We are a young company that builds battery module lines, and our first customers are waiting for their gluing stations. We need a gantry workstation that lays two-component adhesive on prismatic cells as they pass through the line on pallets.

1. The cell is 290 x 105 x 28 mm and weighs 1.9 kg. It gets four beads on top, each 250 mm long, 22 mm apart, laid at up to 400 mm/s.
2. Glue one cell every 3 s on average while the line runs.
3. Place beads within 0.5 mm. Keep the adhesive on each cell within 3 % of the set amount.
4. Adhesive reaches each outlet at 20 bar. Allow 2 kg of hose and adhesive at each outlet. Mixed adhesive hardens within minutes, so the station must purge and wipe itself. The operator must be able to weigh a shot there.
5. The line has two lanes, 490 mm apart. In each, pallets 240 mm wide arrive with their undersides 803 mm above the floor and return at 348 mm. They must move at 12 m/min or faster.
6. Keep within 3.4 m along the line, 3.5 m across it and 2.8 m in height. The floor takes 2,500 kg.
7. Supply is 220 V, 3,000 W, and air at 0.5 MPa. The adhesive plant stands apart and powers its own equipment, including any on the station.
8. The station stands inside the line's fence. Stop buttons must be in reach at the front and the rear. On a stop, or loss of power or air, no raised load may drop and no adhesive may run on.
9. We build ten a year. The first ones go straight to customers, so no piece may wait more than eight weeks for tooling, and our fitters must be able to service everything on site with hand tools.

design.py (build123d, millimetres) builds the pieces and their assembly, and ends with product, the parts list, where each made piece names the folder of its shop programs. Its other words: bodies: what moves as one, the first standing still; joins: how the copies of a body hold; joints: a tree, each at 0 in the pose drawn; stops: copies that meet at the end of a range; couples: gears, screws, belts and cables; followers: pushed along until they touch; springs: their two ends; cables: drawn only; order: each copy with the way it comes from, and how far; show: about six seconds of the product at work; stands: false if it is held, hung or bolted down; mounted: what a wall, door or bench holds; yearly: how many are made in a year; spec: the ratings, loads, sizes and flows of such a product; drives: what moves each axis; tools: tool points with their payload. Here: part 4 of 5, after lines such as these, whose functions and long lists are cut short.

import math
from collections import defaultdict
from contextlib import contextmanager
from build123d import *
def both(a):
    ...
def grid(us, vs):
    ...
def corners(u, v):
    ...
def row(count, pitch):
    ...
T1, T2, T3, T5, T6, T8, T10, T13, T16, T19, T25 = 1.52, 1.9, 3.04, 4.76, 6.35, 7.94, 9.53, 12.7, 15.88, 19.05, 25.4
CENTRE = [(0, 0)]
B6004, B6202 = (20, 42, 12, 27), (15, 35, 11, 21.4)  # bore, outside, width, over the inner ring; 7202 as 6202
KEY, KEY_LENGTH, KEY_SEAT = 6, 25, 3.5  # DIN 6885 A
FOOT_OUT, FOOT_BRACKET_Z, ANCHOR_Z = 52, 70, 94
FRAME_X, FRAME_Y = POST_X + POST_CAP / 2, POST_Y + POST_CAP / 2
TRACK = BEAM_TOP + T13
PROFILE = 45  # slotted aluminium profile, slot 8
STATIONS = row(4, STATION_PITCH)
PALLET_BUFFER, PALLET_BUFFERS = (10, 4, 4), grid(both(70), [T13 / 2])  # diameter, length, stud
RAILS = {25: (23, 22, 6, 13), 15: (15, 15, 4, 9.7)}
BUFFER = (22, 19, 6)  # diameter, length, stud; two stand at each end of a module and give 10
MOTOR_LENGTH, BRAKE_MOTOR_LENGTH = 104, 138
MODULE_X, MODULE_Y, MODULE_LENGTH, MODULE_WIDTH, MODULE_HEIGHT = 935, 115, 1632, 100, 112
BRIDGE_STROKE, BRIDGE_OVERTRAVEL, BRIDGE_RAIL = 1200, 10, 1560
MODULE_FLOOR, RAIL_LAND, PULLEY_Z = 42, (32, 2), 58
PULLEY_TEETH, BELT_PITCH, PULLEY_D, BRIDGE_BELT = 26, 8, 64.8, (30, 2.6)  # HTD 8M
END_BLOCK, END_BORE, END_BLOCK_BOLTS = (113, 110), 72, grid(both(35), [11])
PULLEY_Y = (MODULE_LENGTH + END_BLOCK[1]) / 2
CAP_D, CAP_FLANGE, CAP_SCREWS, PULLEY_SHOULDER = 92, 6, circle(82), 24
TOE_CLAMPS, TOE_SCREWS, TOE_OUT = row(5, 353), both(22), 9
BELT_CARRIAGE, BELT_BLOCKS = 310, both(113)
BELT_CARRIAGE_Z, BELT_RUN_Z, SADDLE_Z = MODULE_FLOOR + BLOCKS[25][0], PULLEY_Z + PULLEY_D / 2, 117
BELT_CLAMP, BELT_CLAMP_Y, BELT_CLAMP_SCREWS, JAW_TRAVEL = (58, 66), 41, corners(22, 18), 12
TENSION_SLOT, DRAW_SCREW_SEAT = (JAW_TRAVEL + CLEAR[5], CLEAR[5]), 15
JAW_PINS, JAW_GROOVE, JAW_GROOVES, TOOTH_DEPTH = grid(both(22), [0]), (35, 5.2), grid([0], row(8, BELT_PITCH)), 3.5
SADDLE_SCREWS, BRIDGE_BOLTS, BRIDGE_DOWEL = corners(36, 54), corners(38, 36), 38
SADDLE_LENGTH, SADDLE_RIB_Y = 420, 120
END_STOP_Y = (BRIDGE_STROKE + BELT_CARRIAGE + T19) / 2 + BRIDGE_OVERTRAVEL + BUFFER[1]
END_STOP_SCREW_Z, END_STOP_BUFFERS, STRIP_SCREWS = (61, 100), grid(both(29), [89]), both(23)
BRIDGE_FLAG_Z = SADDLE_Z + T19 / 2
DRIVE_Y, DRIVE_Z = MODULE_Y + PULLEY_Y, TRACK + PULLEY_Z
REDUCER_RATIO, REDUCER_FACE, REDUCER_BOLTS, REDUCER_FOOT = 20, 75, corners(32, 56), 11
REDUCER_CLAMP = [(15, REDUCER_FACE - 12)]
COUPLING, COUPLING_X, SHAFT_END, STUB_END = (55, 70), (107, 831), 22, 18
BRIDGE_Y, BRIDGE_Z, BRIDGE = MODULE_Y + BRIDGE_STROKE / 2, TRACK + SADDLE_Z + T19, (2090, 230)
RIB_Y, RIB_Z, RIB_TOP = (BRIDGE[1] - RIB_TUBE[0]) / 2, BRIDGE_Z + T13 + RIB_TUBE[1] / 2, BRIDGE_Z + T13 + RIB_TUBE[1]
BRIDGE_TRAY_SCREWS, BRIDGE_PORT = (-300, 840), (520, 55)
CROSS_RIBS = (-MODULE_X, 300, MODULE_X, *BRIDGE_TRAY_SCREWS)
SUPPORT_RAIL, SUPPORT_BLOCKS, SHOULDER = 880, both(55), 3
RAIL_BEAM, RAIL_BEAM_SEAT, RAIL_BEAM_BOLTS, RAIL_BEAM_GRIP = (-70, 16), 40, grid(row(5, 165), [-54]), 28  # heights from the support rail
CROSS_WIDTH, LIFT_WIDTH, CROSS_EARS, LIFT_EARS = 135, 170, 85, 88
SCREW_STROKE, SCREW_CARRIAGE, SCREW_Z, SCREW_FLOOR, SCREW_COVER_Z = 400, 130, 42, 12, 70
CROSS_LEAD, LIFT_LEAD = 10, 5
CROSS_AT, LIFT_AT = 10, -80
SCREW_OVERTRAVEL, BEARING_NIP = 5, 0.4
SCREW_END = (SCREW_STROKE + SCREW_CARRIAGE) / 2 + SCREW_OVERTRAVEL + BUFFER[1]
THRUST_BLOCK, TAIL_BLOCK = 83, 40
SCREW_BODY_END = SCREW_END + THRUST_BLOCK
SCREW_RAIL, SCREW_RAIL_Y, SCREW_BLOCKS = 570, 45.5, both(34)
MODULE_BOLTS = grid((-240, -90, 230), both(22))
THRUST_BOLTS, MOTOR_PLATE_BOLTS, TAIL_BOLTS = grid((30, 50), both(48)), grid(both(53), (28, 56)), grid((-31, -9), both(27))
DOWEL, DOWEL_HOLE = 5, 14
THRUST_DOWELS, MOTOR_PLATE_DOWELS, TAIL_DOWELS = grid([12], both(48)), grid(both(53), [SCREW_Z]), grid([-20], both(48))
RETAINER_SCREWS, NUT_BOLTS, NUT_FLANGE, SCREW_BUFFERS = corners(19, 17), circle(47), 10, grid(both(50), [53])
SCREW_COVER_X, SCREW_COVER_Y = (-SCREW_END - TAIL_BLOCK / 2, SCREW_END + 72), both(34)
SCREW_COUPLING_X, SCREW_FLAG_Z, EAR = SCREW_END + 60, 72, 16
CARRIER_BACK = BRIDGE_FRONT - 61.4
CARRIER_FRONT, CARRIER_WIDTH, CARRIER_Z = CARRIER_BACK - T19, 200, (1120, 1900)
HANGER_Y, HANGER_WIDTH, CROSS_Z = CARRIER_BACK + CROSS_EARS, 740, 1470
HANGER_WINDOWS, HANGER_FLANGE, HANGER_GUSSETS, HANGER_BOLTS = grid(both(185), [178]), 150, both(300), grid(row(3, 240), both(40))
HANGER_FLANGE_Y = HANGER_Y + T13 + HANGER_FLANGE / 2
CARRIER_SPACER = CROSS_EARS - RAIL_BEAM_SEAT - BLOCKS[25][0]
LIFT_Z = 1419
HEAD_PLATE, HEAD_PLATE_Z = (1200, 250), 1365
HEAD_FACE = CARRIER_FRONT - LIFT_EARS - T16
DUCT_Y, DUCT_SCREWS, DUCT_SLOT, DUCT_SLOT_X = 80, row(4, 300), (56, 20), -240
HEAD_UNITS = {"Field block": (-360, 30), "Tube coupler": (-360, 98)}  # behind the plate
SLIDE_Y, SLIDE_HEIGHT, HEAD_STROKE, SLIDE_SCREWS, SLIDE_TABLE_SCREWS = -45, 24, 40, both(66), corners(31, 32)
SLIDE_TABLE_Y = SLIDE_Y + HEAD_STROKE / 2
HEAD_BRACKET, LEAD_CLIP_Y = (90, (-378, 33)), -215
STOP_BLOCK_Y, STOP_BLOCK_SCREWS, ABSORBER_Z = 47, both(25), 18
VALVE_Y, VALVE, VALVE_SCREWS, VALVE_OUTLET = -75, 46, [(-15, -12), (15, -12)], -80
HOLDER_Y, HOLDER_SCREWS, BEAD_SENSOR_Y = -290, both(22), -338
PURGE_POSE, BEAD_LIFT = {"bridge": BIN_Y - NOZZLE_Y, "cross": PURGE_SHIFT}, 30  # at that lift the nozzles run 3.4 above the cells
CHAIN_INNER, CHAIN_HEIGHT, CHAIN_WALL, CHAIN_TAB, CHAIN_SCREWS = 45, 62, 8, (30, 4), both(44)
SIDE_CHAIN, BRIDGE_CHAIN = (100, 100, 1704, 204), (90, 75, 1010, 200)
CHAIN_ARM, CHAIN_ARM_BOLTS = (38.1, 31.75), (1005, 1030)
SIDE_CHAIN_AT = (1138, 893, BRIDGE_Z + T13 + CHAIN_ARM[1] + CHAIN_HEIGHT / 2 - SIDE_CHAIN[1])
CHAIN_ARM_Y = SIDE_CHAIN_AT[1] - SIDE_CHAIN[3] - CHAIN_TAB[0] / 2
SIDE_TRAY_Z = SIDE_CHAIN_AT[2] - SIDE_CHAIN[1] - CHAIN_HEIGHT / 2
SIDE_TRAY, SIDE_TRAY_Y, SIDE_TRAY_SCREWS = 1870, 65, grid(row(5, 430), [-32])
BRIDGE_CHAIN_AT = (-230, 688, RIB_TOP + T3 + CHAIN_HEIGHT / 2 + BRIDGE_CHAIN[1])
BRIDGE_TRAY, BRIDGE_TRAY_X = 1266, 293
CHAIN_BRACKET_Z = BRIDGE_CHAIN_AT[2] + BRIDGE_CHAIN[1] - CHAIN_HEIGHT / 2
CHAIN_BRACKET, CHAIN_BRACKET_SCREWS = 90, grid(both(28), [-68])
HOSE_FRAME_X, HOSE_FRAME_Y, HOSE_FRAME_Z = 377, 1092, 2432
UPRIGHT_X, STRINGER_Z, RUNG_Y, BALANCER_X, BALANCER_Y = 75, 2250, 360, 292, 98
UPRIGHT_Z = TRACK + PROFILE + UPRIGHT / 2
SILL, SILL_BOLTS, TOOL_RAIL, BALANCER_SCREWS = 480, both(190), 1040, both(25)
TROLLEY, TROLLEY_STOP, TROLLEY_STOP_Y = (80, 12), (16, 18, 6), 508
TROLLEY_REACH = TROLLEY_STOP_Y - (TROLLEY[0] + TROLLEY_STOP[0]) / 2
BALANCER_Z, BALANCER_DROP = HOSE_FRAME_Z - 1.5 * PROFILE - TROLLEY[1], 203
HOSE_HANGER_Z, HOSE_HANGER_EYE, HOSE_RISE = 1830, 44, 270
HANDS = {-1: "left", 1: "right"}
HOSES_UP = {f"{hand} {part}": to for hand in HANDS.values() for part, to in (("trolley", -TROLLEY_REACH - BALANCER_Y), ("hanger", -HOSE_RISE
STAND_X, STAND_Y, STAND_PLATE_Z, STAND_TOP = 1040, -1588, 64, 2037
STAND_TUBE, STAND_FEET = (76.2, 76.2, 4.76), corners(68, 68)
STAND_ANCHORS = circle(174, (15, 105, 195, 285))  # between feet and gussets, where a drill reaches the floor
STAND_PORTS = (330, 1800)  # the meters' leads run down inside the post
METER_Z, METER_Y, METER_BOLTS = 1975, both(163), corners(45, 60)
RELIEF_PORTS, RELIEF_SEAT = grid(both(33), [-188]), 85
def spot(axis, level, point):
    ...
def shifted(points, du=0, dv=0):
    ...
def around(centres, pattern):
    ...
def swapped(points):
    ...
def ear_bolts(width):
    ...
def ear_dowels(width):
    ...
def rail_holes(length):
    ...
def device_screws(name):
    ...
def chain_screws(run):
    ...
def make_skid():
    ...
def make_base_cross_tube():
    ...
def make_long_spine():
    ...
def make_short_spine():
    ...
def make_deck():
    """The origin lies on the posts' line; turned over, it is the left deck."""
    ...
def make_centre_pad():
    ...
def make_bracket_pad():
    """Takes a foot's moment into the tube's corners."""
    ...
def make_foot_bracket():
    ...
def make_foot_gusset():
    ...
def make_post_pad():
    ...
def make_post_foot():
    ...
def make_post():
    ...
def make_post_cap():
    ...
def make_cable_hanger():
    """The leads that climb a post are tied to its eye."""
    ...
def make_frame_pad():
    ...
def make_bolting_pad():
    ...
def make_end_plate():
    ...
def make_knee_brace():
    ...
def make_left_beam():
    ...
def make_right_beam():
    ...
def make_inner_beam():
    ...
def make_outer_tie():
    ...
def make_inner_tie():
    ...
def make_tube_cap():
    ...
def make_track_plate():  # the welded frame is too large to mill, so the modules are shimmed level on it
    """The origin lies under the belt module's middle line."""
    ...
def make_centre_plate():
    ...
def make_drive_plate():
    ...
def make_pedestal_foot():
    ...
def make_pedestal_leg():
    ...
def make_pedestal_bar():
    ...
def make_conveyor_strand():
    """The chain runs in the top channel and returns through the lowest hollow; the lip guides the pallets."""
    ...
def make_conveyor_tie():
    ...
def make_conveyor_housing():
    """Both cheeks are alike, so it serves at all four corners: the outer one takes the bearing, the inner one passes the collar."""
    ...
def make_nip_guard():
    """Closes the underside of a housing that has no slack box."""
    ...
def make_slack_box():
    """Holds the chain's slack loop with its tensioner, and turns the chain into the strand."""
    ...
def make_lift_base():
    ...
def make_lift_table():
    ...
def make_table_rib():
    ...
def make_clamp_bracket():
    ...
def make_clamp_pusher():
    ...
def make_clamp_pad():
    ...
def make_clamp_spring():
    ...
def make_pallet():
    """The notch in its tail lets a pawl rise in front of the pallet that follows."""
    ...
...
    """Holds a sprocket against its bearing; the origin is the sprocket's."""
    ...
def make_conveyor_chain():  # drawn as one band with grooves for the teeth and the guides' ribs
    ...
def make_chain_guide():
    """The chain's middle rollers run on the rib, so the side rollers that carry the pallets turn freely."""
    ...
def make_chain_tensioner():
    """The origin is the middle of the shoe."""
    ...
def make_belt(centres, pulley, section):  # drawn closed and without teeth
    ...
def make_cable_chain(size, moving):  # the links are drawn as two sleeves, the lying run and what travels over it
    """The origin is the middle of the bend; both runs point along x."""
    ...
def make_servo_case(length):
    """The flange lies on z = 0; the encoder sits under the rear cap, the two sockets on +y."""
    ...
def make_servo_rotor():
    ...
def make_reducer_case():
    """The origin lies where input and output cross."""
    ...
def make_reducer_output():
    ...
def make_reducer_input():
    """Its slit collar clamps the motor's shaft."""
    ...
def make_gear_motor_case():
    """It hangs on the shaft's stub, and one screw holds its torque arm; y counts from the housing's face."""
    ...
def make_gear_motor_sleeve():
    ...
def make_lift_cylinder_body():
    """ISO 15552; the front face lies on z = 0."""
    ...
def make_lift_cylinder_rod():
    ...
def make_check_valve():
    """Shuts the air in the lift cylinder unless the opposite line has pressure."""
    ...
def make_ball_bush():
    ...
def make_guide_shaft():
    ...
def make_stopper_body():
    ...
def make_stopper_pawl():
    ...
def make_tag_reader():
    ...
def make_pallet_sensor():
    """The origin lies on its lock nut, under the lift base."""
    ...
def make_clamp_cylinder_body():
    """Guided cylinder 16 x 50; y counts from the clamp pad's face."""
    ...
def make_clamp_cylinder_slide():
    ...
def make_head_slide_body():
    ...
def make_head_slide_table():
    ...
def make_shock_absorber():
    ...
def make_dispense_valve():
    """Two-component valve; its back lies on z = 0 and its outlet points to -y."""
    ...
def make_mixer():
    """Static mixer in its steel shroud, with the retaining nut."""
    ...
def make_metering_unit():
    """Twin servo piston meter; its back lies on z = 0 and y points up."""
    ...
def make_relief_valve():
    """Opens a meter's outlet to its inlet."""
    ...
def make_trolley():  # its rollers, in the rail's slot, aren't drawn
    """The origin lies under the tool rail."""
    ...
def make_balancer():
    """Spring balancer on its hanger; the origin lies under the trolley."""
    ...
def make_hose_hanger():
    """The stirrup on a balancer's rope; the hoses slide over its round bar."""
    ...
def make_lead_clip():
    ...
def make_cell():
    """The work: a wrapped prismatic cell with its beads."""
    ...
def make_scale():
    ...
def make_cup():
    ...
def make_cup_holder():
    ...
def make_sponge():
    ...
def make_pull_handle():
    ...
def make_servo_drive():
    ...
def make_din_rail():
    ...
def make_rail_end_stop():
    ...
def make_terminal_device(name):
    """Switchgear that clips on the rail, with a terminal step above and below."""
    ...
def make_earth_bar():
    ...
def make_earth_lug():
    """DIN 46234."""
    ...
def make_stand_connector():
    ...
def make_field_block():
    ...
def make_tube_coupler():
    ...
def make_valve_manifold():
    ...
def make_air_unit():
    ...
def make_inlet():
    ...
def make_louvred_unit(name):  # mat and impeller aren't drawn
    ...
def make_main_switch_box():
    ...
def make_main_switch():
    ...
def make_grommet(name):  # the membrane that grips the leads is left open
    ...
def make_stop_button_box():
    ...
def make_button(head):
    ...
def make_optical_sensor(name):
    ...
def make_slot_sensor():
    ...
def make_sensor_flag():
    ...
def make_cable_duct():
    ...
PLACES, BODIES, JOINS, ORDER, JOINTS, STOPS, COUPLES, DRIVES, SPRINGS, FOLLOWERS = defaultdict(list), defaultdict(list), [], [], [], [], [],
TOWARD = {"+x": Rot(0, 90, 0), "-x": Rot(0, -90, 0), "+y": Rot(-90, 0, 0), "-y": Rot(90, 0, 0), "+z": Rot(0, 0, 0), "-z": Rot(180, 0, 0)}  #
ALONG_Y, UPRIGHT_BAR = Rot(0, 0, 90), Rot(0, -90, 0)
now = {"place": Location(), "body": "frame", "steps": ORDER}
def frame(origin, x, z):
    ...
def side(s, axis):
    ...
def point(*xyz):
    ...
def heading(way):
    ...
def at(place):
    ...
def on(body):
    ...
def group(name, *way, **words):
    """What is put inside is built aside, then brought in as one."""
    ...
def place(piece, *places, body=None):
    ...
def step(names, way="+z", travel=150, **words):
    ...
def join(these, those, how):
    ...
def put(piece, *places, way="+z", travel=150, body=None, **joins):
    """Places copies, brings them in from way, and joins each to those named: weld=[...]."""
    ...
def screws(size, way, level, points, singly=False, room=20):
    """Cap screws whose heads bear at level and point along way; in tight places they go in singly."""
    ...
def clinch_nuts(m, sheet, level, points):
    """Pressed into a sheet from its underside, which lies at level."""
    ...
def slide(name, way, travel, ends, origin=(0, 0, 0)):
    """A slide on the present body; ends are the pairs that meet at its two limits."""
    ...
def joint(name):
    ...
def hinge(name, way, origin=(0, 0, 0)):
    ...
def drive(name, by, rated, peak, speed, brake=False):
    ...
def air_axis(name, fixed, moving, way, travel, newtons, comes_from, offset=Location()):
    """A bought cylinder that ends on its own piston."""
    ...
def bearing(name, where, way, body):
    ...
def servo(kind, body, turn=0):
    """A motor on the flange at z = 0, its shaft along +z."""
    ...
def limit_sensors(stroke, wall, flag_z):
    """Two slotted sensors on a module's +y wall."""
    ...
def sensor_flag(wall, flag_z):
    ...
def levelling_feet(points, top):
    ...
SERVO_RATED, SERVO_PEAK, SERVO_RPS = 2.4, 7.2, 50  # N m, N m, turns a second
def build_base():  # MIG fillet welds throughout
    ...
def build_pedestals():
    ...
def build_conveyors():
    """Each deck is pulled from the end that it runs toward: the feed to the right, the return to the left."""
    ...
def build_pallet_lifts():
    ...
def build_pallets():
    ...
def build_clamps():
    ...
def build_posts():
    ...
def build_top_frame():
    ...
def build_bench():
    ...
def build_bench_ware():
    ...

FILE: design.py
def build_bridge_drive():
    with at(Pos(0, DRIVE_Y, DRIVE_Z)):
        put("Reducer seat", Pos(0, 0, -PULLEY_Z))
        gears = place("Reducer input", body="bridge rotor") + place("Reducer output", body="line shaft")
        step(place("Reducer case") + gears)
        screws("M8x35", "+z", T13 + REDUCER_FOOT - PULLEY_Z, REDUCER_BOLTS)
        with at(Pos(0, 0, REDUCER_FACE) * TOWARD["-z"]):
            motor = servo("Servo", "bridge rotor", turn=180)
        put("Screw M5x20", Pos(spot("y", 7, REDUCER_CLAMP[0])) * TOWARD["+y"], way="+y", travel=80, body="bridge rotor")
        join(motor[1:], gears[:1], "clamp")
        hinge("line shaft", "-x")
        hinge("bridge rotor", "+z", (0, 0, REDUCER_FACE))
        COUPLES.append({"follows": "bridge rotor", "drive": "line shaft", "ratio": REDUCER_RATIO, "between": gears, "unit": True})
        feed = PULLEY_TEETH * BELT_PITCH / REDUCER_RATIO  # mm a motor turn
        pull = 2000 * math.pi / feed * 0.94
        drive("bridge", motor, SERVO_RATED * pull, SERVO_PEAK * pull, SERVO_RPS * feed)
        for s in both(1):
            with on("line shaft"), at(frame((0, 0, 0), side(s, "y"), side(s, "x"))):
                middle = sum(COUPLING_X) / 2
                coupling = put("Line coupling", Pos(0, 0, COUPLING_X[0]), clamp=gears[1:])
                with group(f"line shaft {side(s, 'x')}", "+z", 60):
                    shaft = put("Line shaft", Pos(0, 0, middle), clamp=coupling)
                    put("Key", *[Pos(0, d / 2 - KEY_SEAT, middle + z) for d, z in LINE_SHAFT_KEYS], way="+y")
                put("Line coupling", Pos(0, 0, COUPLING_X[1]) * Rot(0, 180, 0), clamp=shaft)


def pulley_end(end, inward, body):
    """A pulley block; the rear one has the stub that the line shaft drives."""
    keys = [Pos(0, d / 2 - KEY_SEAT, z) for d, z in DRIVE_SHAFT_KEYS]
    with at(Rot(0, 0, 180 * (end < 0)) * Pos(0, PULLEY_Y, PULLEY_Z)):
        put("Pulley block", way="+y")
        screws("M8x80", "+y", 5, shifted(END_BLOCK_BOLTS, 0, -PULLEY_Z))
    with at(frame((0, end * PULLEY_Y, PULLEY_Z), side(inward, "y"), side(inward, "x"))):
        with group(f"{body} pulley {side(inward, 'x')}", "+z", 150):
            shaft = put("Drive shaft" if end > 0 else "Idler shaft", body=body)
            put("Key", keys[0], way="+y", body=body)
            pulley = put("Bridge pulley", way="-z", body=body)
            rings = []
            for way in ("+z", "-z"):
                inner, outer = bearing("Shaft bearing", TOWARD[way] * Pos(0, 0, PULLEY_SHOULDER), way, body)
                join(inner, shaft, "press")
                rings.append(outer)
        for way, ring in zip(("-z", "+z"), rings):
            with at(TOWARD[way] * Pos(0, 0, -END_BLOCK[0] / 2)):
                put("Open bearing cap" if end > 0 and way == "-z" else "Closed bearing cap", way="-z", press=ring)
                screws("M4x16", "-z", -CAP_FLANGE, CAP_SCREWS)
        if end > 0:
            put("Key", keys[1], way="+y", body=body)
    return shaft, pulley


def build_belt_modules():
    for s, name, coupling in zip(both(1), ("left", "right"), ("Line coupling-2", "Line coupling-4")):
        with at(Pos(s * MODULE_X, MODULE_Y, TRACK)):
            with group(name + " belt module", side(s, "x"), 250):
                profile = put("Belt module body")
                rail_with_blocks("Bridge", 25, BRIDGE_RAIL, Pos(0, 0, MODULE_FLOOR) * ALONG_Y, [BRIDGE_STROKE / 2 + y for y in BELT_BLOCKS], "bridge", "M6x25")
                buffers = []
                for e in both(1):
                    put("End stop", Pos(0, e * END_STOP_Y, 0))
                    seats = [Pos(x, e * (END_STOP_Y - T19 / 2), z) * TOWARD[side(-e, "y")] for x, z in END_STOP_BUFFERS]
                    buffers += put("Buffer", *seats, way=side(-e, "y"), travel=30)[:1]
                for e in both(1):
                    screws("M6x16", side(e, "x"), e * MODULE_WIDTH / 2, grid(both(END_STOP_Y), END_STOP_SCREW_Z))
                with on("bridge"), at(Pos(0, BRIDGE_STROKE / 2, 0)):
                    carriage = put("Belt carriage", Pos(0, 0, BELT_CARRIAGE_Z))
                    screws("M8x25", "+z", BELT_RUN_Z, BELT_BLOCK_BOLTS)
                    for y in both(BELT_CLAMP_Y):
                        with at(Pos(0, y, BELT_RUN_Z + BRIDGE_BELT[1] - T10)):
                            jaw = put("Belt jaw")
                            put("Carriage dowel", *[Pos(*p) for p in JAW_PINS], press=jaw)
                (_, idler), (stub, driver) = pulley_end(-1, -s, name + " idler"), pulley_end(1, -s, "line shaft")
                belt = place("Bridge belt", frame((0, 0, PULLEY_Z), "+y", "+x"))
                step(belt, in_place="threaded")
                with on("bridge"), at(Pos(0, BRIDGE_STROKE / 2, BELT_RUN_Z + BRIDGE_BELT[1])):
                    with group(name + " belt plates", "+z", 60):
                        clamp = put("Belt clamp", Pos(0, BELT_CLAMP_Y, 0))
                        put("Draw screw", Pos(0, BELT_CLAMP_Y + DRAW_SCREW_SEAT, T10 / 2) * TOWARD["+y"], way="+y", travel=100)
                        put("Jam nut", Pos(0, BELT_CLAMP_Y - BELT_CLAMP[1] / 2, T10 / 2) * TOWARD["-y"], way="-y")  # locked on the screw as its collar
                        put("Belt tensioner", Pos(0, -BELT_CLAMP_Y, 0), way="-y")
                    screws("M5x25", "+z", T10, BELT_END_SCREWS)
                put("Cover strip", Pos(0, 0, MODULE_HEIGHT - T1))
                screws("M4x8", "+z", MODULE_HEIGHT, grid(STRIP_SCREWS, both(END_STOP_Y)))
                with on("bridge"), at(Pos(0, BRIDGE_STROKE / 2, SADDLE_Z)):
                    with group(name + " saddle", "+z", 100):
                        put("Saddle")
                        for turn in (0, 180):
                            with at(Rot(0, 0, turn) * Pos(0, SADDLE_RIB_Y, 0)):
                                put("Saddle rib", frame((-T13 / 2, 0, T19), "+y", "+x"))
                                screws("M5x20", "-z", 7, SADDLE_RIB_SCREWS)
                    screws("M6x25", "+z", T19 - 7, SADDLE_SCREWS)
                if s > 0:
                    with at(ALONG_Y):
                        limit_sensors(BRIDGE_STROKE, MODULE_WIDTH / 2, BRIDGE_FLAG_Z)
                        with on("bridge"), at(Pos(BRIDGE_STROKE / 2, 0, 0)):
                            sensor_flag(MODULE_WIDTH / 2, BRIDGE_FLAG_Z)
            join(stub, [coupling], "clamp")
            hinge(name + " idler", "-x", (0, -PULLEY_Y, PULLEY_Z))
            COUPLES.append({"follows": name + " idler", "drive": "line shaft", "between": idler + driver, "belt": belt[0]})
            for turn in (0, 180):
                with at(Rot(0, 0, turn) * Pos(MODULE_WIDTH / 2, 0, 0)):
                    put("Toe clamp", *[Pos(0, y, 0) for y in TOE_CLAMPS], way="+x", travel=80)
                    screws("M6x30", "+z", 18, around(grid([TOE_OUT], TOE_CLAMPS), grid([0], TOE_SCREWS)))
    slide("bridge", "+y", (-BRIDGE_STROKE - BRIDGE_OVERTRAVEL, BRIDGE_OVERTRAVEL), [carriage + [b] for b in buffers], (MODULE_X, BRIDGE_Y, TRACK + BELT_CARRIAGE_Z))
    COUPLES.insert(0, {"follows": "line shaft", "drive": "bridge", "ratio": 360 / (PULLEY_TEETH * BELT_PITCH), "between": driver + clamp, "belt": belt[0]})


def rail_with_blocks(name, size, length, where, blocks, body, screw):
    with at(where):
        put(name + " rail")
        screws(screw, "+z", RAILS[size][3], grid(rail_holes(length), [0]))
        for x in sorted(blocks):
            put(name + " rail block", Pos(x, 0, 0), way="+x", travel=length / 2 - x + 60, body=body)


def build_bridge():
    with on("bridge"):
        with group("bridge", "+z", 450):
            with at(Pos(0, BRIDGE_Y, 0)):
                deck = put("Bridge plate", Pos(0, 0, BRIDGE_Z))
                ribs = [put(rib, Pos(0, y, RIB_Z), weld=deck)[0] for rib, y in zip(("Front rib", "Rear rib"), both(RIB_Y))]
                put("Cross rib", *[Pos(x, 0, RIB_Z) * ALONG_Y for x in CROSS_RIBS], weld=ribs)
                for s, (rib, y) in grid(both(1), list(zip(ribs, both(RIB_Y)))):
                    put("Rib cap", frame((s * (BRIDGE[0] / 2 - T3), y, RIB_Z), "+y", side(s, "x")), way=side(s, "x"), weld=[rib])
                put("Bridge grommet", Pos(*BRIDGE_PORT, BRIDGE_Z + T13), snap=deck)
            with group("hanger", "-z", 100):
                hanger = put("Hanger plate", frame((0, HANGER_Y + T13, CROSS_Z), "+x", "-y"))
                flange = put("Hanger flange", Pos(0, HANGER_FLANGE_Y, BRIDGE_Z - T13), way="+y", weld=hanger)
                put("Hanger gusset", *[frame((x + T10 / 2, HANGER_Y + T13, BRIDGE_Z - T13), "+y", "-x") for x in HANGER_GUSSETS], way="+y", weld=hanger + flange)
            screws("M8x25", "+z", BRIDGE_Z + T13, shifted(HANGER_BOLTS, 0, HANGER_FLANGE_Y))
        for k, x in enumerate(both(MODULE_X), 1):
            put("Bridge dowel", *[Pos(x + u, BRIDGE_Y, BRIDGE_Z - 18) for u in both(BRIDGE_DOWEL)], press=[f"Saddle-{k}"])
            screws("M8x30", "+z", BRIDGE_Z + T13, shifted(BRIDGE_BOLTS, x, BRIDGE_Y))


def dowel_pair(places, piece, way="+z"):
    for kind, where in zip(("Carriage dowel", "Diamond dowel"), places):
        put(kind, where, way=way, press=piece)


def screw_module(name, width, ears, lead, drawn_at, motor_kind):
    """A covered ball-screw stage; the joint and the moving body take its name."""
    kind, spindle, along = name.capitalize(), name + " screw", frame((0, 0, SCREW_Z), "+y", "+x")
    with group(name + " module", "+z", 120):
        body = put(kind + " body")
        dowel_pair([Pos(*p, SCREW_FLOOR - 10) for p in shifted(THRUST_DOWELS, SCREW_END)], body)
        for y in both(SCREW_RAIL_Y):
            rail_with_blocks("Module", 15, SCREW_RAIL, Pos(0, y, SCREW_FLOOR), [drawn_at + x for x in SCREW_BLOCKS], name, "M4x20")
        with on(name), at(Pos(drawn_at, 0, 0)):
            carriage = put(kind + " carriage")
            screws("M4x25", "+z", SCREW_CARRIAGE_SEAT, SCREW_BLOCK_BOLTS)
            dowel_pair([Pos(*p, ears - 10) for p in ear_dowels(width)], carriage)
        with at(Pos(SCREW_END, 0, 0)):
            with group(name + " thrust block", "+z", 100):
                housing = put("Thrust block")
                dowel_pair([Pos(THRUST_BLOCK - 10, *p) * TOWARD["+x"] for p in MOTOR_PLATE_DOWELS], housing, "+x")
                with at(along * Pos(0, 0, -BEARING_NIP)):
                    for z in (B6202[2], 0):  # a sliding fit; retainer and lock nut clamp the rings
                        bearing("Thrust bearing", Pos(0, 0, z), "-z", spindle)
                    put("Bearing retainer", Pos(0, 0, -T5), way="-z")
                    screws("M4x12", "-z", -T5, RETAINER_SCREWS)
                head_buffer = put("Buffer", *[Pos(0, *p) * TOWARD["-x"] for p in SCREW_BUFFERS], way="-x")[:1]
            screws("M6x40", "+z", SCREW_FLOOR + 30, THRUST_BOLTS)
        with at(along):
            seat = drawn_at + NUT_FLANGE - SCREW_CARRIAGE / 2
            unit = place(kind + " ball screw", body=spindle) + place(kind + " ball nut", Pos(0, 0, seat), body=name)
            step(unit, "-z", 700)
            with on(name):
                screws("M6x20", "-z", seat - NUT_FLANGE, NUT_BOLTS)
            put("Lock nut", Pos(0, 0, SCREW_END + 2 * B6202[2] - BEARING_NIP), body=spindle)
            coupling = put("Screw coupling", Pos(0, 0, SCREW_COUPLING_X), body=spindle, clamp=unit[:1])
            inner, _ = bearing("Tail bearing", Pos(0, 0, -SCREW_END - B6202[2]), "-z", spindle)
        join(inner, unit[:1], "press")
        with at(Pos(-SCREW_END, 0, 0)):
            put("Tail block", way="-x")
            dowel_pair([Pos(*p, SCREW_FLOOR - 10) for p in TAIL_DOWELS], body, "-z")
            screws("M6x40", "+z", SCREW_FLOOR + 30, TAIL_BOLTS)
            tail_buffer = put("Buffer", *[Pos(0, *p) * TOWARD["+x"] for p in SCREW_BUFFERS], way="+x", travel=30)[:1]
        with at(Pos(SCREW_BODY_END, 0, 0)):
            put(kind + " motor plate", way="+x")
            screws("M6x25", "+x", T13, MOTOR_PLATE_BOLTS)
            with at(frame((T13, 0, SCREW_Z), "+y", "-x")):
                motor = servo(motor_kind, spindle, turn=90 * (name == "lift"))
        join(motor[1:], coupling, "clamp")
        put(kind + " cover", Pos(0, 0, SCREW_COVER_Z))
        screws("M4x8", "+z", SCREW_COVER_Z + T3, grid(SCREW_COVER_X, SCREW_COVER_Y))
        limit_sensors(SCREW_STROKE, width / 2, SCREW_FLAG_Z)
        with on(name), at(Pos(drawn_at, 0, 0)):
            sensor_flag(width / 2, SCREW_FLAG_Z)
    slide(name, "+x", [x - drawn_at for x in both(SCREW_STROKE / 2 + SCREW_OVERTRAVEL)], [carriage + tail_buffer, carriage + head_buffer], (drawn_at, 0, SCREW_Z))
    hinge(spindle, "+x", (SCREW_END, 0, SCREW_Z))
    COUPLES.append({"follows": spindle, "drive": name, "ratio": -360 / lead, "between": unit, "unit": True})
    push = 2000 * math.pi / lead * 0.9
    drive(name, motor, SERVO_RATED * push, SERVO_PEAK * push, SERVO_RPS * lead, brake=name == "lift")


def build_cross_and_lift():
    with on("bridge"):
        with at(frame((0, HANGER_Y, RIB_Z), "+x", "-y")):
            put("Rail beam")
            screws("M8x40", "+z", RAIL_BEAM_GRIP, RAIL_BEAM_BOLTS)
            rail_with_blocks("Support", 25, SUPPORT_RAIL, Pos(0, 0, RAIL_BEAM_SEAT), SUPPORT_BLOCKS, "cross", "M6x25")
        with at(frame((-CROSS_AT, HANGER_Y, CROSS_Z), "+x", "-y")):
            screw_module("cross", CROSS_WIDTH, CROSS_EARS, CROSS_LEAD, CROSS_AT, "Servo")
            screws("M6x25", "-z", -T13, MODULE_BOLTS, singly=True, room=240)
    with on("cross"):
        with at(frame((0, CARRIER_BACK, CROSS_Z), "+x", "-y")):
            put("Carrier spacer", Pos(0, RIB_Z - CROSS_Z, -CARRIER_SPACER))
            put("Carrier plate")
            screws("M6x25", "+z", T19 - 7, ear_bolts(CROSS_WIDTH))
            screws("M8x30", "+z", T19 - 9, shifted(SUPPORT_BOLTS, 0, RIB_Z - CROSS_Z))
        with at(frame((0, CARRIER_FRONT, LIFT_Z), "+z", "-y")):
            screw_module("lift", LIFT_WIDTH, LIFT_EARS, LIFT_LEAD, LIFT_AT, "Brake servo")
            screws("M6x30", "-z", -T19, MODULE_BOLTS, singly=True, room=300)
    joint("bridge")["after"] = HOSES_UP  # the balancers take up the hoses as it comes
    joint("lift")["after"] = {**HOSES_UP, **PURGE_POSE}  # the lowest part of its stroke is for the bins; over the lanes the fixtures are in the way


def dispensing_head(name):
    with at(Pos(0, SLIDE_Y, 0)):
        air_axis(name, "Head slide body", "Head slide table", "+y", (-HEAD_STROKE, 0), 150, "+z", Pos(0, HEAD_STROKE / 2, 0))
        screws("M6x25", "-z", -T16, grid([0], SLIDE_SCREWS))
    joint(name)["after"] = {"lift": BEAD_LIFT}
    put("Stop block", Pos(0, STOP_BLOCK_Y, 0))
    screws("M6x45", "+z", 34.925, grid(STOP_BLOCK_SCREWS, [STOP_BLOCK_Y]))
    put("Shock absorber", Pos(0, SLIDE_TABLE_Y + 45, ABSORBER_Z) * TOWARD["+y"], way="+y")
    with on(name), at(Pos(0, 0, SLIDE_HEIGHT + T13)):
        put("Head bracket", Pos(0, 0, -T13))
        screws("M5x20", "+z", 0, shifted(SLIDE_TABLE_SCREWS, 0, SLIDE_TABLE_Y))
        put("Dispense valve", Pos(0, VALVE_Y, 0))
        screws("M5x55", "+z", VALVE, shifted(VALVE_SCREWS, 0, VALVE_Y))
        put("Mixer holder", Pos(0, HOLDER_Y, 0))
        put("Mixer", Pos(0, VALVE_Y + VALVE_OUTLET, VALVE / 2) * TOWARD["+y"], way="-y", travel=100)
        put("Mixer cap", Pos(0, HOLDER_Y, VALVE / 2))
        screws("M5x50", "+z", VALVE / 2 + 18, grid(HOLDER_SCREWS, [HOLDER_Y]))
        with at(frame((0, BEAD_SENSOR_Y, -T13), "-x", "-z")):
            put("Bead sensor")
            screws("M4x12", "+z", 3, device_screws("Bead sensor"))
        with at(frame((HEAD_BRACKET[0] / 2, LEAD_CLIP_Y, -T13 / 2), "-z", "+x")):
            put("Lead clip", travel=40)
            screws("M4x12", "+z", 3, CENTRE)


def build_heads():
    with on("lift"), at(frame((0, HEAD_FACE, HEAD_PLATE_Z), "+x", "-y")):
        with group("head plate", "+z", 100):
            put("Head plate", Pos(0, 0, -T16))
            for k, x in enumerate(STATIONS, 1):
                with at(Pos(x, 0, 0)):
                    dispensing_head(f"head {k}")
            put("Cable duct", Pos(0, DUCT_Y, 0))
            screws("M4x12", "+z", 2, grid(DUCT_SCREWS, [DUCT_Y]))
            for name, where in HEAD_UNITS.items():
                with at(frame((*where, -T16), "+y", "-z")):
                    put(name)
                    screws("M4x12", "+z", 3, device_screws(name))
        screws("M6x30", "+z", 0, shifted(swapped(ear_bolts(LIFT_WIDTH)), 0, HEAD_CARRIAGE_Y))


def cable_chain(piece, size, where, fixed, moving):
    with at(where):
        step(place(piece + " run", body=fixed) + place(piece + " bend", body=moving), in_place="threaded")  # one chain, unrolled in its tray
        for body, run, z in ((fixed, size[2], -size[1]), (moving, size[3], size[1])):
            with on(body):
                screws("M5x10", "+z", z - CHAIN_HEIGHT / 2 + CHAIN_TAB[1], chain_screws(run))


def build_cable_chains():
    with at(Pos(FRAME_X, SIDE_TRAY_Y, SIDE_TRAY_Z) * Rot(0, 0, -90)):
        with group("side tray", "+y", 150):
            clinch_nuts(5, put("Side tray"), -T3, SIDE_TRAY_NUTS)
        screws("M4x8", "+y", T3, SIDE_TRAY_SCREWS)
    with on("bridge"):
        put("Chain arm", Pos(SIDE_CHAIN_AT[0], CHAIN_ARM_Y, BRIDGE_Z + T13 + CHAIN_ARM[1] / 2))
        screws("M8x45", "+z", BRIDGE_Z + T13 + CHAIN_ARM[1], grid(CHAIN_ARM_BOLTS, [CHAIN_ARM_Y]))
        with at(Pos(BRIDGE_TRAY_X, BRIDGE_CHAIN_AT[1], RIB_TOP + T3)), group("bridge tray", "+z", 150):
            clinch_nuts(5, put("Bridge tray"), -T3, BRIDGE_TRAY_NUTS)
        screws("M5x10", "+z", RIB_TOP + T3, grid(BRIDGE_TRAY_SCREWS, [BRIDGE_CHAIN_AT[1]]))
    with on("cross"), at(Pos(0, CARRIER_BACK, CHAIN_BRACKET_Z)):
        with group("chain bracket", "+z", 150):
            clinch_nuts(5, put("Chain bracket"), -T3, CHAIN_BRACKET_NUTS)
        screws("M6x16", "+y", T3, CHAIN_BRACKET_SCREWS)
    cable_chain("Side chain", SIDE_CHAIN, Pos(SIDE_CHAIN_AT) * Rot(0, 0, -90), "frame", "bridge")
    cable_chain("Bridge chain", BRIDGE_CHAIN, Pos(BRIDGE_CHAIN_AT), "bridge", "cross")

def trolley(name):
    """Runs in the tool rail's lower slot between two buffers; the hoses draw it along."""
    runner, ends = put("Trolley", Pos(0, BALANCER_Y, 0), way="+y", travel=TOOL_RAIL, body=name), []
    for s in both(1):
        with at(Pos(0, s * TROLLEY_STOP_Y, 0)):
            put("Slot nut", Pos(0, 0, PROFILE / 2 - 18) * TOWARD["-z"] * ALONG_Y, way=side(s, "y"))
            ends.append(runner + put("Trolley stop", TOWARD["-z"], way="-z"))
    slide(name, "+y", [y - BALANCER_Y for y in both(TROLLEY_REACH)], ends, (0, BALANCER_Y, 0))


def balancer(name):
    """Its spring takes up the hoses as the heads come forward, and so lifts them over the bridge."""
    unit = place("Balancer", Pos(0, 0, BALANCER_Z)) + place("Hose hanger", Pos(0, 0, HOSE_HANGER_Z), body=name)
    step(unit, "-z")
    screws("M6x16", "-z", BALANCER_Z - 6, grid([0], BALANCER_SCREWS))
    JOINTS.append({"name": name, "type": "cord", "on": now["body"], "moves": name, "at": point(0, 0, BALANCER_Z - BALANCER_DROP), "axis": heading("-z"),
                   "range": [-HOSE_RISE, 150], "holds_by": unit})


def build_hose_frame():
    half, uprights = PROFILE / 2, corners(UPRIGHT_X, HOSE_FRAME_Y)
    with group("hose frame", "+z", 600):
        with at(Pos(0, 0, HOSE_FRAME_Z)):
            put("Hose long bar", ALONG_Y)
            put("Hose rung", *[Pos(-HOSE_FRAME_X / 2, y, 0) * Rot(0, 0, 180) for y in both(RUNG_Y)], way="-x")
            put("Stud", *[Pos(42.5, y, 0) * TOWARD["+x"] for y in both(RUNG_Y)], way="+x")
            put("Hose rung", *[Pos(HOSE_FRAME_X / 2, y, 0) for y in both(RUNG_Y)], way="+x")
            for s in both(1):
                put("Hose long bar", Pos(s * HOSE_FRAME_X, 0, 0) * ALONG_Y, way=side(s, "x"))
                screws("M8x65", side(s, "x"), s * (HOSE_FRAME_X + half), grid(both(RUNG_Y), [0]))
            for s in both(1):
                put("Hose end bar", Pos(0, s * HOSE_FRAME_Y, 0), way=side(s, "y"))
                screws("M8x65", side(s, "y"), s * (HOSE_FRAME_Y + half), grid(row(3, HOSE_FRAME_X), [0]))
                with at(Pos(s * BALANCER_X, 0, -PROFILE)):
                    with group(f"tool rail {side(s, 'x')}", "-z", 100):
                        put("Tool rail", ALONG_Y)
                        for y in both(RUNG_Y):
                            put("Slot nut", Pos(0, y, 18) * ALONG_Y, way="+y", travel=TOOL_RAIL)
                        with at(Pos(0, 0, -half)):
                            trolley(HANDS[s] + " trolley")
                    screws("M6x55", "+z", PROFILE + half, grid([0], both(RUNG_Y)))
        put("Hose upright", *[Pos(*p, UPRIGHT_Z) * UPRIGHT_BAR for p in uprights], way="-z")
        screws("M8x65", "+z", HOSE_FRAME_Z + half, uprights)
        put("Hose stringer", *[Pos(x, 0, STRINGER_Z) * ALONG_Y for x in both(UPRIGHT_X)], way="-z", travel=700)
        for s in both(1):
            screws("M8x65", side(s, "y"), s * (HOSE_FRAME_Y + half), grid(both(UPRIGHT_X), [STRINGER_Z]))
        put("Hose sill", *[Pos(0, y, TRACK + half) for y in both(HOSE_FRAME_Y)], way="-z")
        screws("M8x65", "-z", TRACK, uprights)
    screws("M8x55", "+z", TRACK + PROFILE, grid(SILL_BOLTS, both(HOSE_FRAME_Y)), singly=True)
    for s, hand in HANDS.items():
        with on(hand + " trolley"), at(Pos(s * BALANCER_X, BALANCER_Y, 0)):
            balancer(hand + " hanger")


def stand_place(s):
    """A stand's x points toward the middle of the station."""
    return frame((s * STAND_X, STAND_Y, 0), side(-s, "x"), "+z")


def build_stands():
    """The metering units overhang the feet, so they go on once the stand is anchored."""
    half, top = STAND_TUBE[0] / 2, STAND_PLATE_Z + T16
    meter_face = frame((half, 0, METER_Z), "+y", "+x")
    for s in both(1):
        with at(stand_place(s)), group(f"stand {side(s, 'x')}", "-x", 600):
            base = put("Stand plate", Pos(0, 0, STAND_PLATE_Z))
            post = put("Stand post", frame((0, 0, top + STAND_LENGTH / 2), "+z", side(s, "y")), weld=base)
            for turn in (0, 90, 180, 270):
                with at(Rot(0, 0, turn)):
                    put("Stand gusset", frame((half, T10 / 2, top), "+x", "-y"), way="+x", weld=base + post)
            put("Tube cap", Pos(0, 0, STAND_TOP), weld=post)
            with at(meter_face):
                mount = put("Meter plate", weld=post)
                for e in both(1):
                    put("Meter gusset", frame((e * half, e * T10 / 2, 0), "-z", side(-e, "y")), way="-z", weld=mount + post)
            low, high = (frame((0, -s * half, z), "+x", side(-s, "y")) for z in STAND_PORTS)
            with at(high):
                put("Post grommet", travel=20, snap=post)
            with at(low):
                put("Stand connector")
                screws("M4x8", "+z", 3, device_screws("Stand connector"))
            levelling_feet(STAND_FEET, top)
        for p in STAND_ANCHORS:
            with at(stand_place(s)):
                step(place("Stand anchor", Pos(*p)), path=[[0, 0, 250], [300 * v for v in heading(p)]])
        with at(stand_place(s) * meter_face):
            put("Metering unit", *[Pos(y, 0, T13) for y in METER_Y])
            screws("M8x25", "-z", 0, around(grid(METER_Y, [0]), METER_BOLTS))
            put("Relief valve", *[Pos(*p, T13 + RELIEF_SEAT) for p in around(grid(METER_Y, [0]), RELIEF_PORTS)])


for build in (build_base, build_pedestals, build_conveyors, build_pallet_lifts, build_pallets, build_clamps, build_posts, build_bench,
              build_top_frame, build_bridge_drive, build_belt_modules, build_bridge, build_cross_and_lift, build_heads, build_cable_chains, build_hose_frame, build_stands, build_bench_ware):
    build()


def copies(name, piece):
    return [where * piece for where in PLACES[name]]


if __name__ == "__main__":
    assembly = Compound(children=[
        *copies("Skid", make_skid()),  # Skid
        *copies("Base cross tube", make_base_cross_tube()),  # Base cross tube
        *copies("Short spine", make_short_spine()),  # Short spine
        *copies("Long spine", make_long_spine()),  # Long spine
        *copies("Centre pad", make_centre_pad()),  # Centre pad
        *copies("Bracket pad", make_bracket_pad()),  # Bracket pad
        *copies("Foot bracket", make_foot_bracket()),  # Foot bracket
        *copies("Foot gusset", make_foot_gusset()),  # Foot gusset
        *copies("Deck", make_deck()),  # Deck
        *copies("Post pad", make_post_pad()),  # Post pad
        *copies("Levelling foot", make_levelling_foot()),  # Levelling foot
        *copies("Foot nut", make_nut(16)),  # Foot nut
        *copies("Base anchor", make_floor_anchor(ANCHOR_Z + T19)),  # Base anchor
        *copies("Pedestal foot", make_pedestal_foot()),  # Pedestal foot
        *copies("Pedestal leg", make_pedestal_leg()),  # Pedestal leg
        *copies("Pedestal bar", make_pedestal_bar()),  # Pedestal bar
        *copies("Conveyor strand", make_conveyor_strand()),  # Conveyor strand
        *copies("Chain guide", make_chain_guide()),  # Chain guide
        *copies("Conveyor tie", make_conveyor_tie()),  # Conveyor tie
        *copies("Tie screw", make_tie_screw()),  # Tie screw
        *copies("Cover cap", make_cover_cap()),  # Cover cap
        *copies("Conveyor housing", make_conveyor_housing()),  # Conveyor housing
        *copies("Conveyor sprocket", make_conveyor_sprocket()),  # Conveyor sprocket
        *copies("Shaft collar", make_shaft_collar()),  # Shaft collar
        *copies("Nip guard", make_nip_guard()),  # Nip guard
        *copies("Gear motor case", make_gear_motor_case()),  # Gear motor case
        *copies("Gear motor sleeve", make_gear_motor_sleeve()),  # Gear motor sleeve
        *copies("Conveyor shaft", make_conveyor_shaft()),  # Conveyor shaft
        *copies("Conveyor drive shaft", make_conveyor_drive_shaft()),  # Conveyor drive shaft
        *copies("Set screw", make_set_screw()),  # Set screw
        *copies("Shaft bearing inner ring", make_inner_ring(B6004)),  # Shaft bearing inner ring
        *copies("Shaft bearing outer ring", make_outer_ring(B6004)),  # Shaft bearing outer ring
        *copies("Circlip", make_circlip()),  # Circlip
        *copies("Slack box", make_slack_box()),  # Slack box
        *copies("Chain tensioner", make_chain_tensioner()),  # Chain tensioner
        *copies("Conveyor chain", make_conveyor_chain()),  # Conveyor chain
        *copies("Slot nut", make_slot_nut()),  # Slot nut
        *copies("Lift base", make_lift_base()),  # Lift base
        *copies("Lift cylinder body", make_lift_cylinder_body()),  # Lift cylinder body
        *copies("Lift cylinder rod", make_lift_cylinder_rod()),  # Lift cylinder rod
        *copies("Check valve", make_check_valve()),  # Check valve
        *copies("Ball bush", make_ball_bush()),  # Ball bush
        *copies("Stopper body", make_stopper_body()),  # Stopper body
        *copies("Stopper pawl", make_stopper_pawl()),  # Stopper pawl
        *copies("Field block", make_field_block()),  # Field block
        *copies("Tag reader", make_tag_reader()),  # Tag reader
        *copies("Pallet sensor", make_pallet_sensor()),  # Pallet sensor
        *copies("Guide shaft", make_guide_shaft()),  # Guide shaft
        *copies("Lift table", make_lift_table()),  # Lift table
        *copies("Table rib", make_table_rib()),  # Table rib
        *copies("Locating pin", make_locating_pin()),  # Locating pin
        *copies("Diamond pin", make_diamond_pin()),  # Diamond pin
        *copies("Pallet", make_pallet()),  # Pallet
        *copies("Pallet bush", make_pallet_bush()),  # Pallet bush
        *copies("Radio tag", make_radio_tag()),  # Radio tag
        *copies("Cell nest", make_cell_nest()),  # Cell nest
        *copies("Pallet buffer", make_buffer(PALLET_BUFFER)),  # Pallet buffer
        *copies("Cell", make_cell()),  # Cell
        *copies("Clamp bracket", make_clamp_bracket()),  # Clamp bracket
        *copies("Clamp cylinder body", make_clamp_cylinder_body()),  # Clamp cylinder body
        *copies("Clamp cylinder slide", make_clamp_cylinder_slide()),  # Clamp cylinder slide
        *copies("Clamp pusher", make_clamp_pusher()),  # Clamp pusher
        *copies("Clamp spring", make_clamp_spring()),  # Clamp spring
        *copies("Clamp pad", make_clamp_pad()),  # Clamp pad
        *copies("Shoulder screw", make_shoulder_screw()),  # Shoulder screw
        *copies("Post foot", make_post_foot()),  # Post foot
        *copies("Post", make_post()),  # Post
        *copies("Post cap", make_post_cap()),  # Post cap
        *copies("Bolting pad", make_bolting_pad()),  # Bolting pad
        *copies("Cable hanger", make_cable_hanger()),  # Cable hanger
        *copies("Hanger grommet", make_grommet("Hanger grommet")),  # Hanger grommet
        *copies("Bench tie", make_bench_tie()),  # Bench tie
        *copies("End plate", make_end_plate()),  # End plate
        *copies("Cabinet floor", make_cabinet_floor()),  # Cabinet floor
        *copies("Cabinet shell", make_cabinet_shell()),  # Cabinet shell
        *copies("Clinch nut M4", make_clinch_nut(4)),  # Clinch nut M4
        *copies("Cabinet front", make_cabinet_front()),  # Cabinet front
        *copies("Cabinet roof", make_cabinet_roof()),  # Cabinet roof
        *copies("Grommet", make_grommet("Grommet")),  # Grommet
        *copies("Servo drive", make_servo_drive()),  # Servo drive
        *copies("Valve manifold", make_valve_manifold()),  # Valve manifold
        *copies("Air unit", make_air_unit()),  # Air unit
        *copies("Inlet", make_inlet()),  # Inlet
        *copies("Main switch box", make_main_switch_box()),  # Main switch box
        *copies("Main switch", make_main_switch()),  # Main switch
        *copies("Filter fan", make_louvred_unit("Filter fan")),  # Filter fan
        *copies("Outlet filter", make_louvred_unit("Outlet filter")),  # Outlet filter
        *copies("Earth bar", make_earth_bar()),  # Earth bar
        *copies("DIN rail", make_din_rail()),  # DIN rail
        *copies("Breaker", make_terminal_device("Breaker")),  # Breaker
        *copies("Contactor", make_terminal_device("Contactor")),  # Contactor
        *copies("Safety relay", make_terminal_device("Safety relay")),  # Safety relay
        *copies("Circuit protector", make_terminal_device("Circuit protector")),  # Circuit protector
        *copies("Power supply", make_terminal_device("Power supply")),  # Power supply
        *copies("Rail end stop", make_rail_end_stop()),  # Rail end stop
        *copies("Earth lug", make_earth_lug()),  # Earth lug
        *copies("Door panel", make_door_panel()),  # Door panel
        *copies("Clinch nut M3", make_clinch_nut(3)),  # Clinch nut M3
        *copies("Pull handle", make_pull_handle()),  # Pull handle
        *copies("Bench foot", make_bench_foot()),  # Bench foot
        *copies("Bench leg", make_bench_leg()),  # Bench leg
        *copies("Bench bearer", make_bench_bearer()),  # Bench bearer
        *copies("Bench top", make_bench_top()),  # Bench top
        *copies("Bench post", make_bench_post()),  # Bench post
        *copies("Wiper bar", make_wiper_bar()),  # Wiper bar
        *copies("Sponge", make_sponge()),  # Sponge
        *copies("Stop button box", make_stop_button_box()),  # Stop button box
        *copies("Stop button", make_button(40)),  # Stop button
        *copies("Reset button box", make_stop_button_box()),  # Reset button box
        *copies("Reset button", make_button(28)),  # Reset button
        *copies("Bin sensor", make_optical_sensor("Bin sensor")),  # Bin sensor
        *copies("Left beam", make_left_beam()),  # Left beam
        *copies("Right beam", make_right_beam()),  # Right beam
        *copies("Outer tie", make_outer_tie()),  # Outer tie
        *copies("Inner beam", make_inner_beam()),  # Inner beam
        *copies("Inner tie", make_inner_tie()),  # Inner tie
        *copies("Tube cap", make_tube_cap()),  # Tube cap
        *copies("Frame pad", make_frame_pad()),  # Frame pad
        *copies("Track plate", make_track_plate()),  # Track plate
        *copies("Centre plate", make_centre_plate()),  # Centre plate
        *copies("Drive plate", make_drive_plate()),  # Drive plate
        *copies("Knee brace", make_knee_brace()),  # Knee brace
        *copies("Reducer seat", make_reducer_seat()),  # Reducer seat
        *copies("Reducer input", make_reducer_input()),  # Reducer input
        *copies("Reducer output", make_reducer_output()),  # Reducer output
        *copies("Reducer case", make_reducer_case()),  # Reducer case
        *copies("Servo case", make_servo_case(MOTOR_LENGTH)),  # Servo case
        *copies("Servo rotor", make_servo_rotor()),  # Servo rotor
        *copies("Line coupling", make_line_coupling()),  # Line coupling
        *copies("Line shaft", make_line_shaft()),  # Line shaft
        *copies("Key", make_key()),  # Key
        *copies("Belt module body", make_belt_module_body()),  # Belt module body
        *copies("Bridge rail", make_rail(25, BRIDGE_RAIL)),  # Bridge rail
        *copies("Bridge rail block", make_rail_block(25)),  # Bridge rail block
        *copies("End stop", make_end_stop()),  # End stop
        *copies("Buffer", make_buffer(BUFFER)),  # Buffer
        *copies("Belt carriage", make_belt_carriage()),  # Belt carriage
        *copies("Belt jaw", make_belt_jaw()),  # Belt jaw
        *copies("Carriage dowel", make_dowel(DOWEL, 20)),  # Carriage dowel
        *copies("Diamond dowel", make_diamond_dowel()),  # Diamond dowel
        *copies("Pulley block", make_pulley_block()),  # Pulley block
        *copies("Idler shaft", make_idler_shaft()),  # Idler shaft
        *copies("Bridge pulley", make_bridge_pulley()),  # Bridge pulley
        *copies("Closed bearing cap", make_closed_bearing_cap()),  # Closed bearing cap
        *copies("Drive shaft", make_drive_shaft()),  # Drive shaft
        *copies("Open bearing cap", make_open_bearing_cap()),  # Open bearing cap
        *copies("Bridge belt", make_belt(2 * PULLEY_Y, PULLEY_D, BRIDGE_BELT)),  # Bridge belt
        *copies("Belt clamp", make_belt_clamp()),  # Belt clamp
        *copies("Jam nut", make_nut(5)),  # Jam nut
        *copies("Belt tensioner", make_belt_tensioner()),  # Belt tensioner
        *copies("Cover strip", make_cover_strip()),  # Cover strip
        *copies("Saddle", make_saddle()),  # Saddle
        *copies("Saddle rib", make_saddle_rib()),  # Saddle rib
        *copies("Toe clamp", make_toe_clamp()),  # Toe clamp
        *copies("Slot sensor", make_slot_sensor()),  # Slot sensor
        *copies("Sensor flag", make_sensor_flag()),  # Sensor flag
        *copies("Bridge plate", make_bridge_plate()),  # Bridge plate
        *copies("Front rib", make_front_rib()),  # Front rib
        *copies("Rear rib", make_rear_rib()),  # Rear rib
        *copies("Cross rib", make_cross_rib()),  # Cross rib
        *copies("Rib cap", make_rib_cap()),  # Rib cap
        *copies("Bridge grommet", make_grommet("Bridge grommet")),  # Bridge grommet
        *copies("Hanger plate", make_hanger_plate()),  # Hanger plate
        *copies("Hanger flange", make_hanger_flange()),  # Hanger flange
        *copies("Hanger gusset", make_hanger_gusset()),  # Hanger gusset
        *copies("Bridge dowel", make_dowel(10, 30)),  # Bridge dowel
        *copies("Rail beam", make_rail_beam()),  # Rail beam
        *copies("Support rail", make_rail(25, SUPPORT_RAIL)),  # Support rail
        *copies("Support rail block", make_rail_block(25)),  # Support rail block
        *copies("Cross body", make_cross_body()),  # Cross body
        *copies("Module rail", make_rail(15, SCREW_RAIL)),  # Module rail
        *copies("Module rail block", make_rail_block(15)),  # Module rail block
        *copies("Cross carriage", make_cross_carriage()),  # Cross carriage
        *copies("Thrust block", make_thrust_block()),  # Thrust block
        *copies("Thrust bearing inner ring", make_inner_ring(B6202)),  # Thrust bearing inner ring
        *copies("Thrust bearing outer ring", make_outer_ring(B6202)),  # Thrust bearing outer ring
        *copies("Bearing retainer", make_bearing_retainer()),  # Bearing retainer
        *copies("Cross ball screw", make_ball_screw()),  # Cross ball screw
        *copies("Cross ball nut", make_ball_nut()),  # Cross ball nut
        *copies("Lock nut", make_lock_nut()),  # Lock nut
        *copies("Screw coupling", make_screw_coupling()),  # Screw coupling
        *copies("Tail bearing inner ring", make_inner_ring(B6202)),  # Tail bearing inner ring
        *copies("Tail bearing outer ring", make_outer_ring(B6202)),  # Tail bearing outer ring
        *copies("Tail block", make_tail_block()),  # Tail block
        *copies("Cross motor plate", make_cross_motor_plate()),  # Cross motor plate
        *copies("Cross cover", make_cross_cover()),  # Cross cover
        *copies("Carrier spacer", make_carrier_spacer()),  # Carrier spacer
        *copies("Carrier plate", make_carrier_plate()),  # Carrier plate
        *copies("Lift body", make_lift_body()),  # Lift body
        *copies("Lift carriage", make_lift_carriage()),  # Lift carriage
        *copies("Lift ball screw", make_ball_screw()),  # Lift ball screw
        *copies("Lift ball nut", make_ball_nut()),  # Lift ball nut
        *copies("Lift motor plate", make_lift_motor_plate()),  # Lift motor plate
        *copies("Brake servo case", make_servo_case(BRAKE_MOTOR_LENGTH)),  # Brake servo case
        *copies("Brake servo rotor", make_servo_rotor()),  # Brake servo rotor
        *copies("Lift cover", make_lift_cover()),  # Lift cover
        *copies("Head plate", make_head_plate()),  # Head plate
        *copies("Head slide body", make_head_slide_body()),  # Head slide body
        *copies("Head slide table", make_head_slide_table()),  # Head slide table
        *copies("Stop block", make_stop_block()),  # Stop block
        *copies("Shock absorber", make_shock_absorber()),  # Shock absorber
        *copies("Head bracket", make_head_bracket()),  # Head bracket
        *copies("Dispense valve", make_dispense_valve()),  # Dispense valve
        *copies("Mixer holder", make_mixer_holder()),  # Mixer holder
        *copies("Mixer", make_mixer()),  # Mixer
        *copies("Mixer cap", make_mixer_cap()),  # Mixer cap
        *copies("Bead sensor", make_optical_sensor("Bead sensor")),  # Bead sensor
        *copies("Lead clip", make_lead_clip()),  # Lead clip
        *copies("Cable duct", make_cable_duct()),  # Cable duct
        *copies("Tube coupler", make_tube_coupler()),  # Tube coupler
        *copies("Side tray", make_side_tray()),  # Side tray
        *copies("Clinch nut M5", make_clinch_nut(5)),  # Clinch nut M5
        *copies("Chain arm", make_chain_arm()),  # Chain arm
        *copies("Bridge tray", make_bridge_tray()),  # Bridge tray
        *copies("Chain bracket", make_chain_bracket()),  # Chain bracket
        *copies("Side chain run", make_cable_chain(SIDE_CHAIN, moving=False)),  # Side chain run
        *copies("Side chain bend", make_cable_chain(SIDE_CHAIN, moving=True)),  # Side chain bend
        *copies("Bridge chain run", make_cable_chain(BRIDGE_CHAIN, moving=False)),  # Bridge chain run
        *copies("Bridge chain bend", make_cable_chain(BRIDGE_CHAIN, moving=True)),  # Bridge chain bend
        *copies("Hose long bar", make_hose_long_bar()),  # Hose long bar
        *copies("Hose rung", make_hose_rung()),  # Hose rung
        *copies("Stud", make_stud()),  # Stud
        *copies("Hose end bar", make_hose_end_bar()),  # Hose end bar
        *copies("Tool rail", make_tool_rail()),  # Tool rail
        *copies("Trolley", make_trolley()),  # Trolley
        *copies("Trolley stop", make_buffer(TROLLEY_STOP)),  # Trolley stop
        *copies("Balancer", make_balancer()),  # Balancer
        *copies("Hose hanger", make_hose_hanger()),  # Hose hanger
        *copies("Hose upright", make_hose_upright()),  # Hose upright
        *copies("Hose stringer", make_hose_stringer()),  # Hose stringer
        *copies("Hose sill", make_hose_sill()),  # Hose sill
        *copies("Stand plate", make_stand_plate()),  # Stand plate
        *copies("Stand post", make_stand_post()),  # Stand post
        *copies("Stand gusset", make_stand_gusset()),  # Stand gusset
        *copies("Meter plate", make_meter_plate()),  # Meter plate
        *copies("Meter gusset", make_meter_gusset()),  # Meter gusset
        *copies("Metering unit", make_metering_unit()),  # Metering unit
        *copies("Relief valve", make_relief_valve()),  # Relief valve
        *copies("Post grommet", make_grommet("Post grommet")),  # Post grommet
        *copies("Stand connector", make_stand_connector()),  # Stand connector
        *copies("Stand anchor", make_floor_anchor(STAND_PLATE_Z + T16)),  # Stand anchor
        *copies("Bin bottom", make_bin_bottom()),  # Bin bottom
        *copies("Bin shell", make_bin_shell()),  # Bin shell
        *copies("Cup holder", make_cup_holder()),  # Cup holder
        *copies("Cup", make_cup()),  # Cup
        *copies("Scale", make_scale()),  # Scale
        *copies("Screw M3x8", make_screw(3, 8)),  # Screw M3x8
        *copies("Screw M3x12", make_screw(3, 12)),  # Screw M3x12
        *copies("Screw M4x8", make_screw(4, 8)),  # Screw M4x8
        *copies("Screw M4x10", make_screw(4, 10)),  # Screw M4x10
        *copies("Screw M4x12", make_screw(4, 12)),  # Screw M4x12
        *copies("Screw M4x16", make_screw(4, 16)),  # Screw M4x16
        *copies("Screw M4x20", make_screw(4, 20)),  # Screw M4x20
        *copies("Screw M4x25", make_screw(4, 25)),  # Screw M4x25
        *copies("Screw M4x35", make_screw(4, 35)),  # Screw M4x35
        *copies("Screw M5x10", make_screw(5, 10)),  # Screw M5x10
        *copies("Screw M5x12", make_screw(5, 12)),  # Screw M5x12
        *copies("Screw M5x20", make_screw(5, 20)),  # Screw M5x20
        *copies("Screw M5x25", make_screw(5, 25)),  # Screw M5x25
        *copies("Screw M5x45", make_screw(5, 45)),  # Screw M5x45
        *copies("Screw M5x50", make_screw(5, 50)),  # Screw M5x50
        *copies("Screw M5x55", make_screw(5, 55)),  # Screw M5x55
        *copies("Draw screw", make_screw(5, 80)),  # Draw screw
        *copies("Screw M6x10", make_screw(6, 10)),  # Screw M6x10
        *copies("Screw M6x12", make_screw(6, 12)),  # Screw M6x12
        *copies("Screw M6x14", make_screw(6, 14)),  # Screw M6x14
        *copies("Screw M6x16", make_screw(6, 16)),  # Screw M6x16
        *copies("Screw M6x20", make_screw(6, 20)),  # Screw M6x20
        *copies("Screw M6x25", make_screw(6, 25)),  # Screw M6x25
        *copies("Screw M6x30", make_screw(6, 30)),  # Screw M6x30
        *copies("Screw M6x35", make_screw(6, 35)),  # Screw M6x35
        *copies("Screw M6x40", make_screw(6, 40)),  # Screw M6x40
        *copies("Screw M6x45", make_screw(6, 45)),  # Screw M6x45
        *copies("Screw M6x55", make_screw(6, 55)),  # Screw M6x55
        *copies("Screw M8x16", make_screw(8, 16)),  # Screw M8x16
        *copies("Screw M8x20", make_screw(8, 20)),  # Screw M8x20
        *copies("Screw M8x25", make_screw(8, 25)),  # Screw M8x25
        *copies("Screw M8x30", make_screw(8, 30)),  # Screw M8x30
        *copies("Screw M8x35", make_screw(8, 35)),  # Screw M8x35
        *copies("Screw M8x40", make_screw(8, 40)),  # Screw M8x40
        *copies("Screw M8x45", make_screw(8, 45)),  # Screw M8x45
        *copies("Screw M8x55", make_screw(8, 55)),  # Screw M8x55
        *copies("Screw M8x60", make_screw(8, 60)),  # Screw M8x60
        *copies("Screw M8x65", make_screw(8, 65)),  # Screw M8x65
        *copies("Screw M8x80", make_screw(8, 80)),  # Screw M8x80
        *copies("Screw M10x20", make_screw(10, 20)),  # Screw M10x20
        *copies("Screw M12x35", make_screw(12, 35)),  # Screw M12x35
    ])


# ---------------------------------------------------------------- product
STEEL, ALUMINIUM, EXTRUDED, STAINLESS, SHAFT_STEEL = "mild steel S235", "aluminium 6061-T6", "aluminium 6063-T6", "stainless steel 304", "steel C45"
GREY, PALE, SILVER, TEAL = "#b4b2b4 paint", "#cdd0e8 paint", "anodised aluminium", "#6cbcbc anodised aluminium"
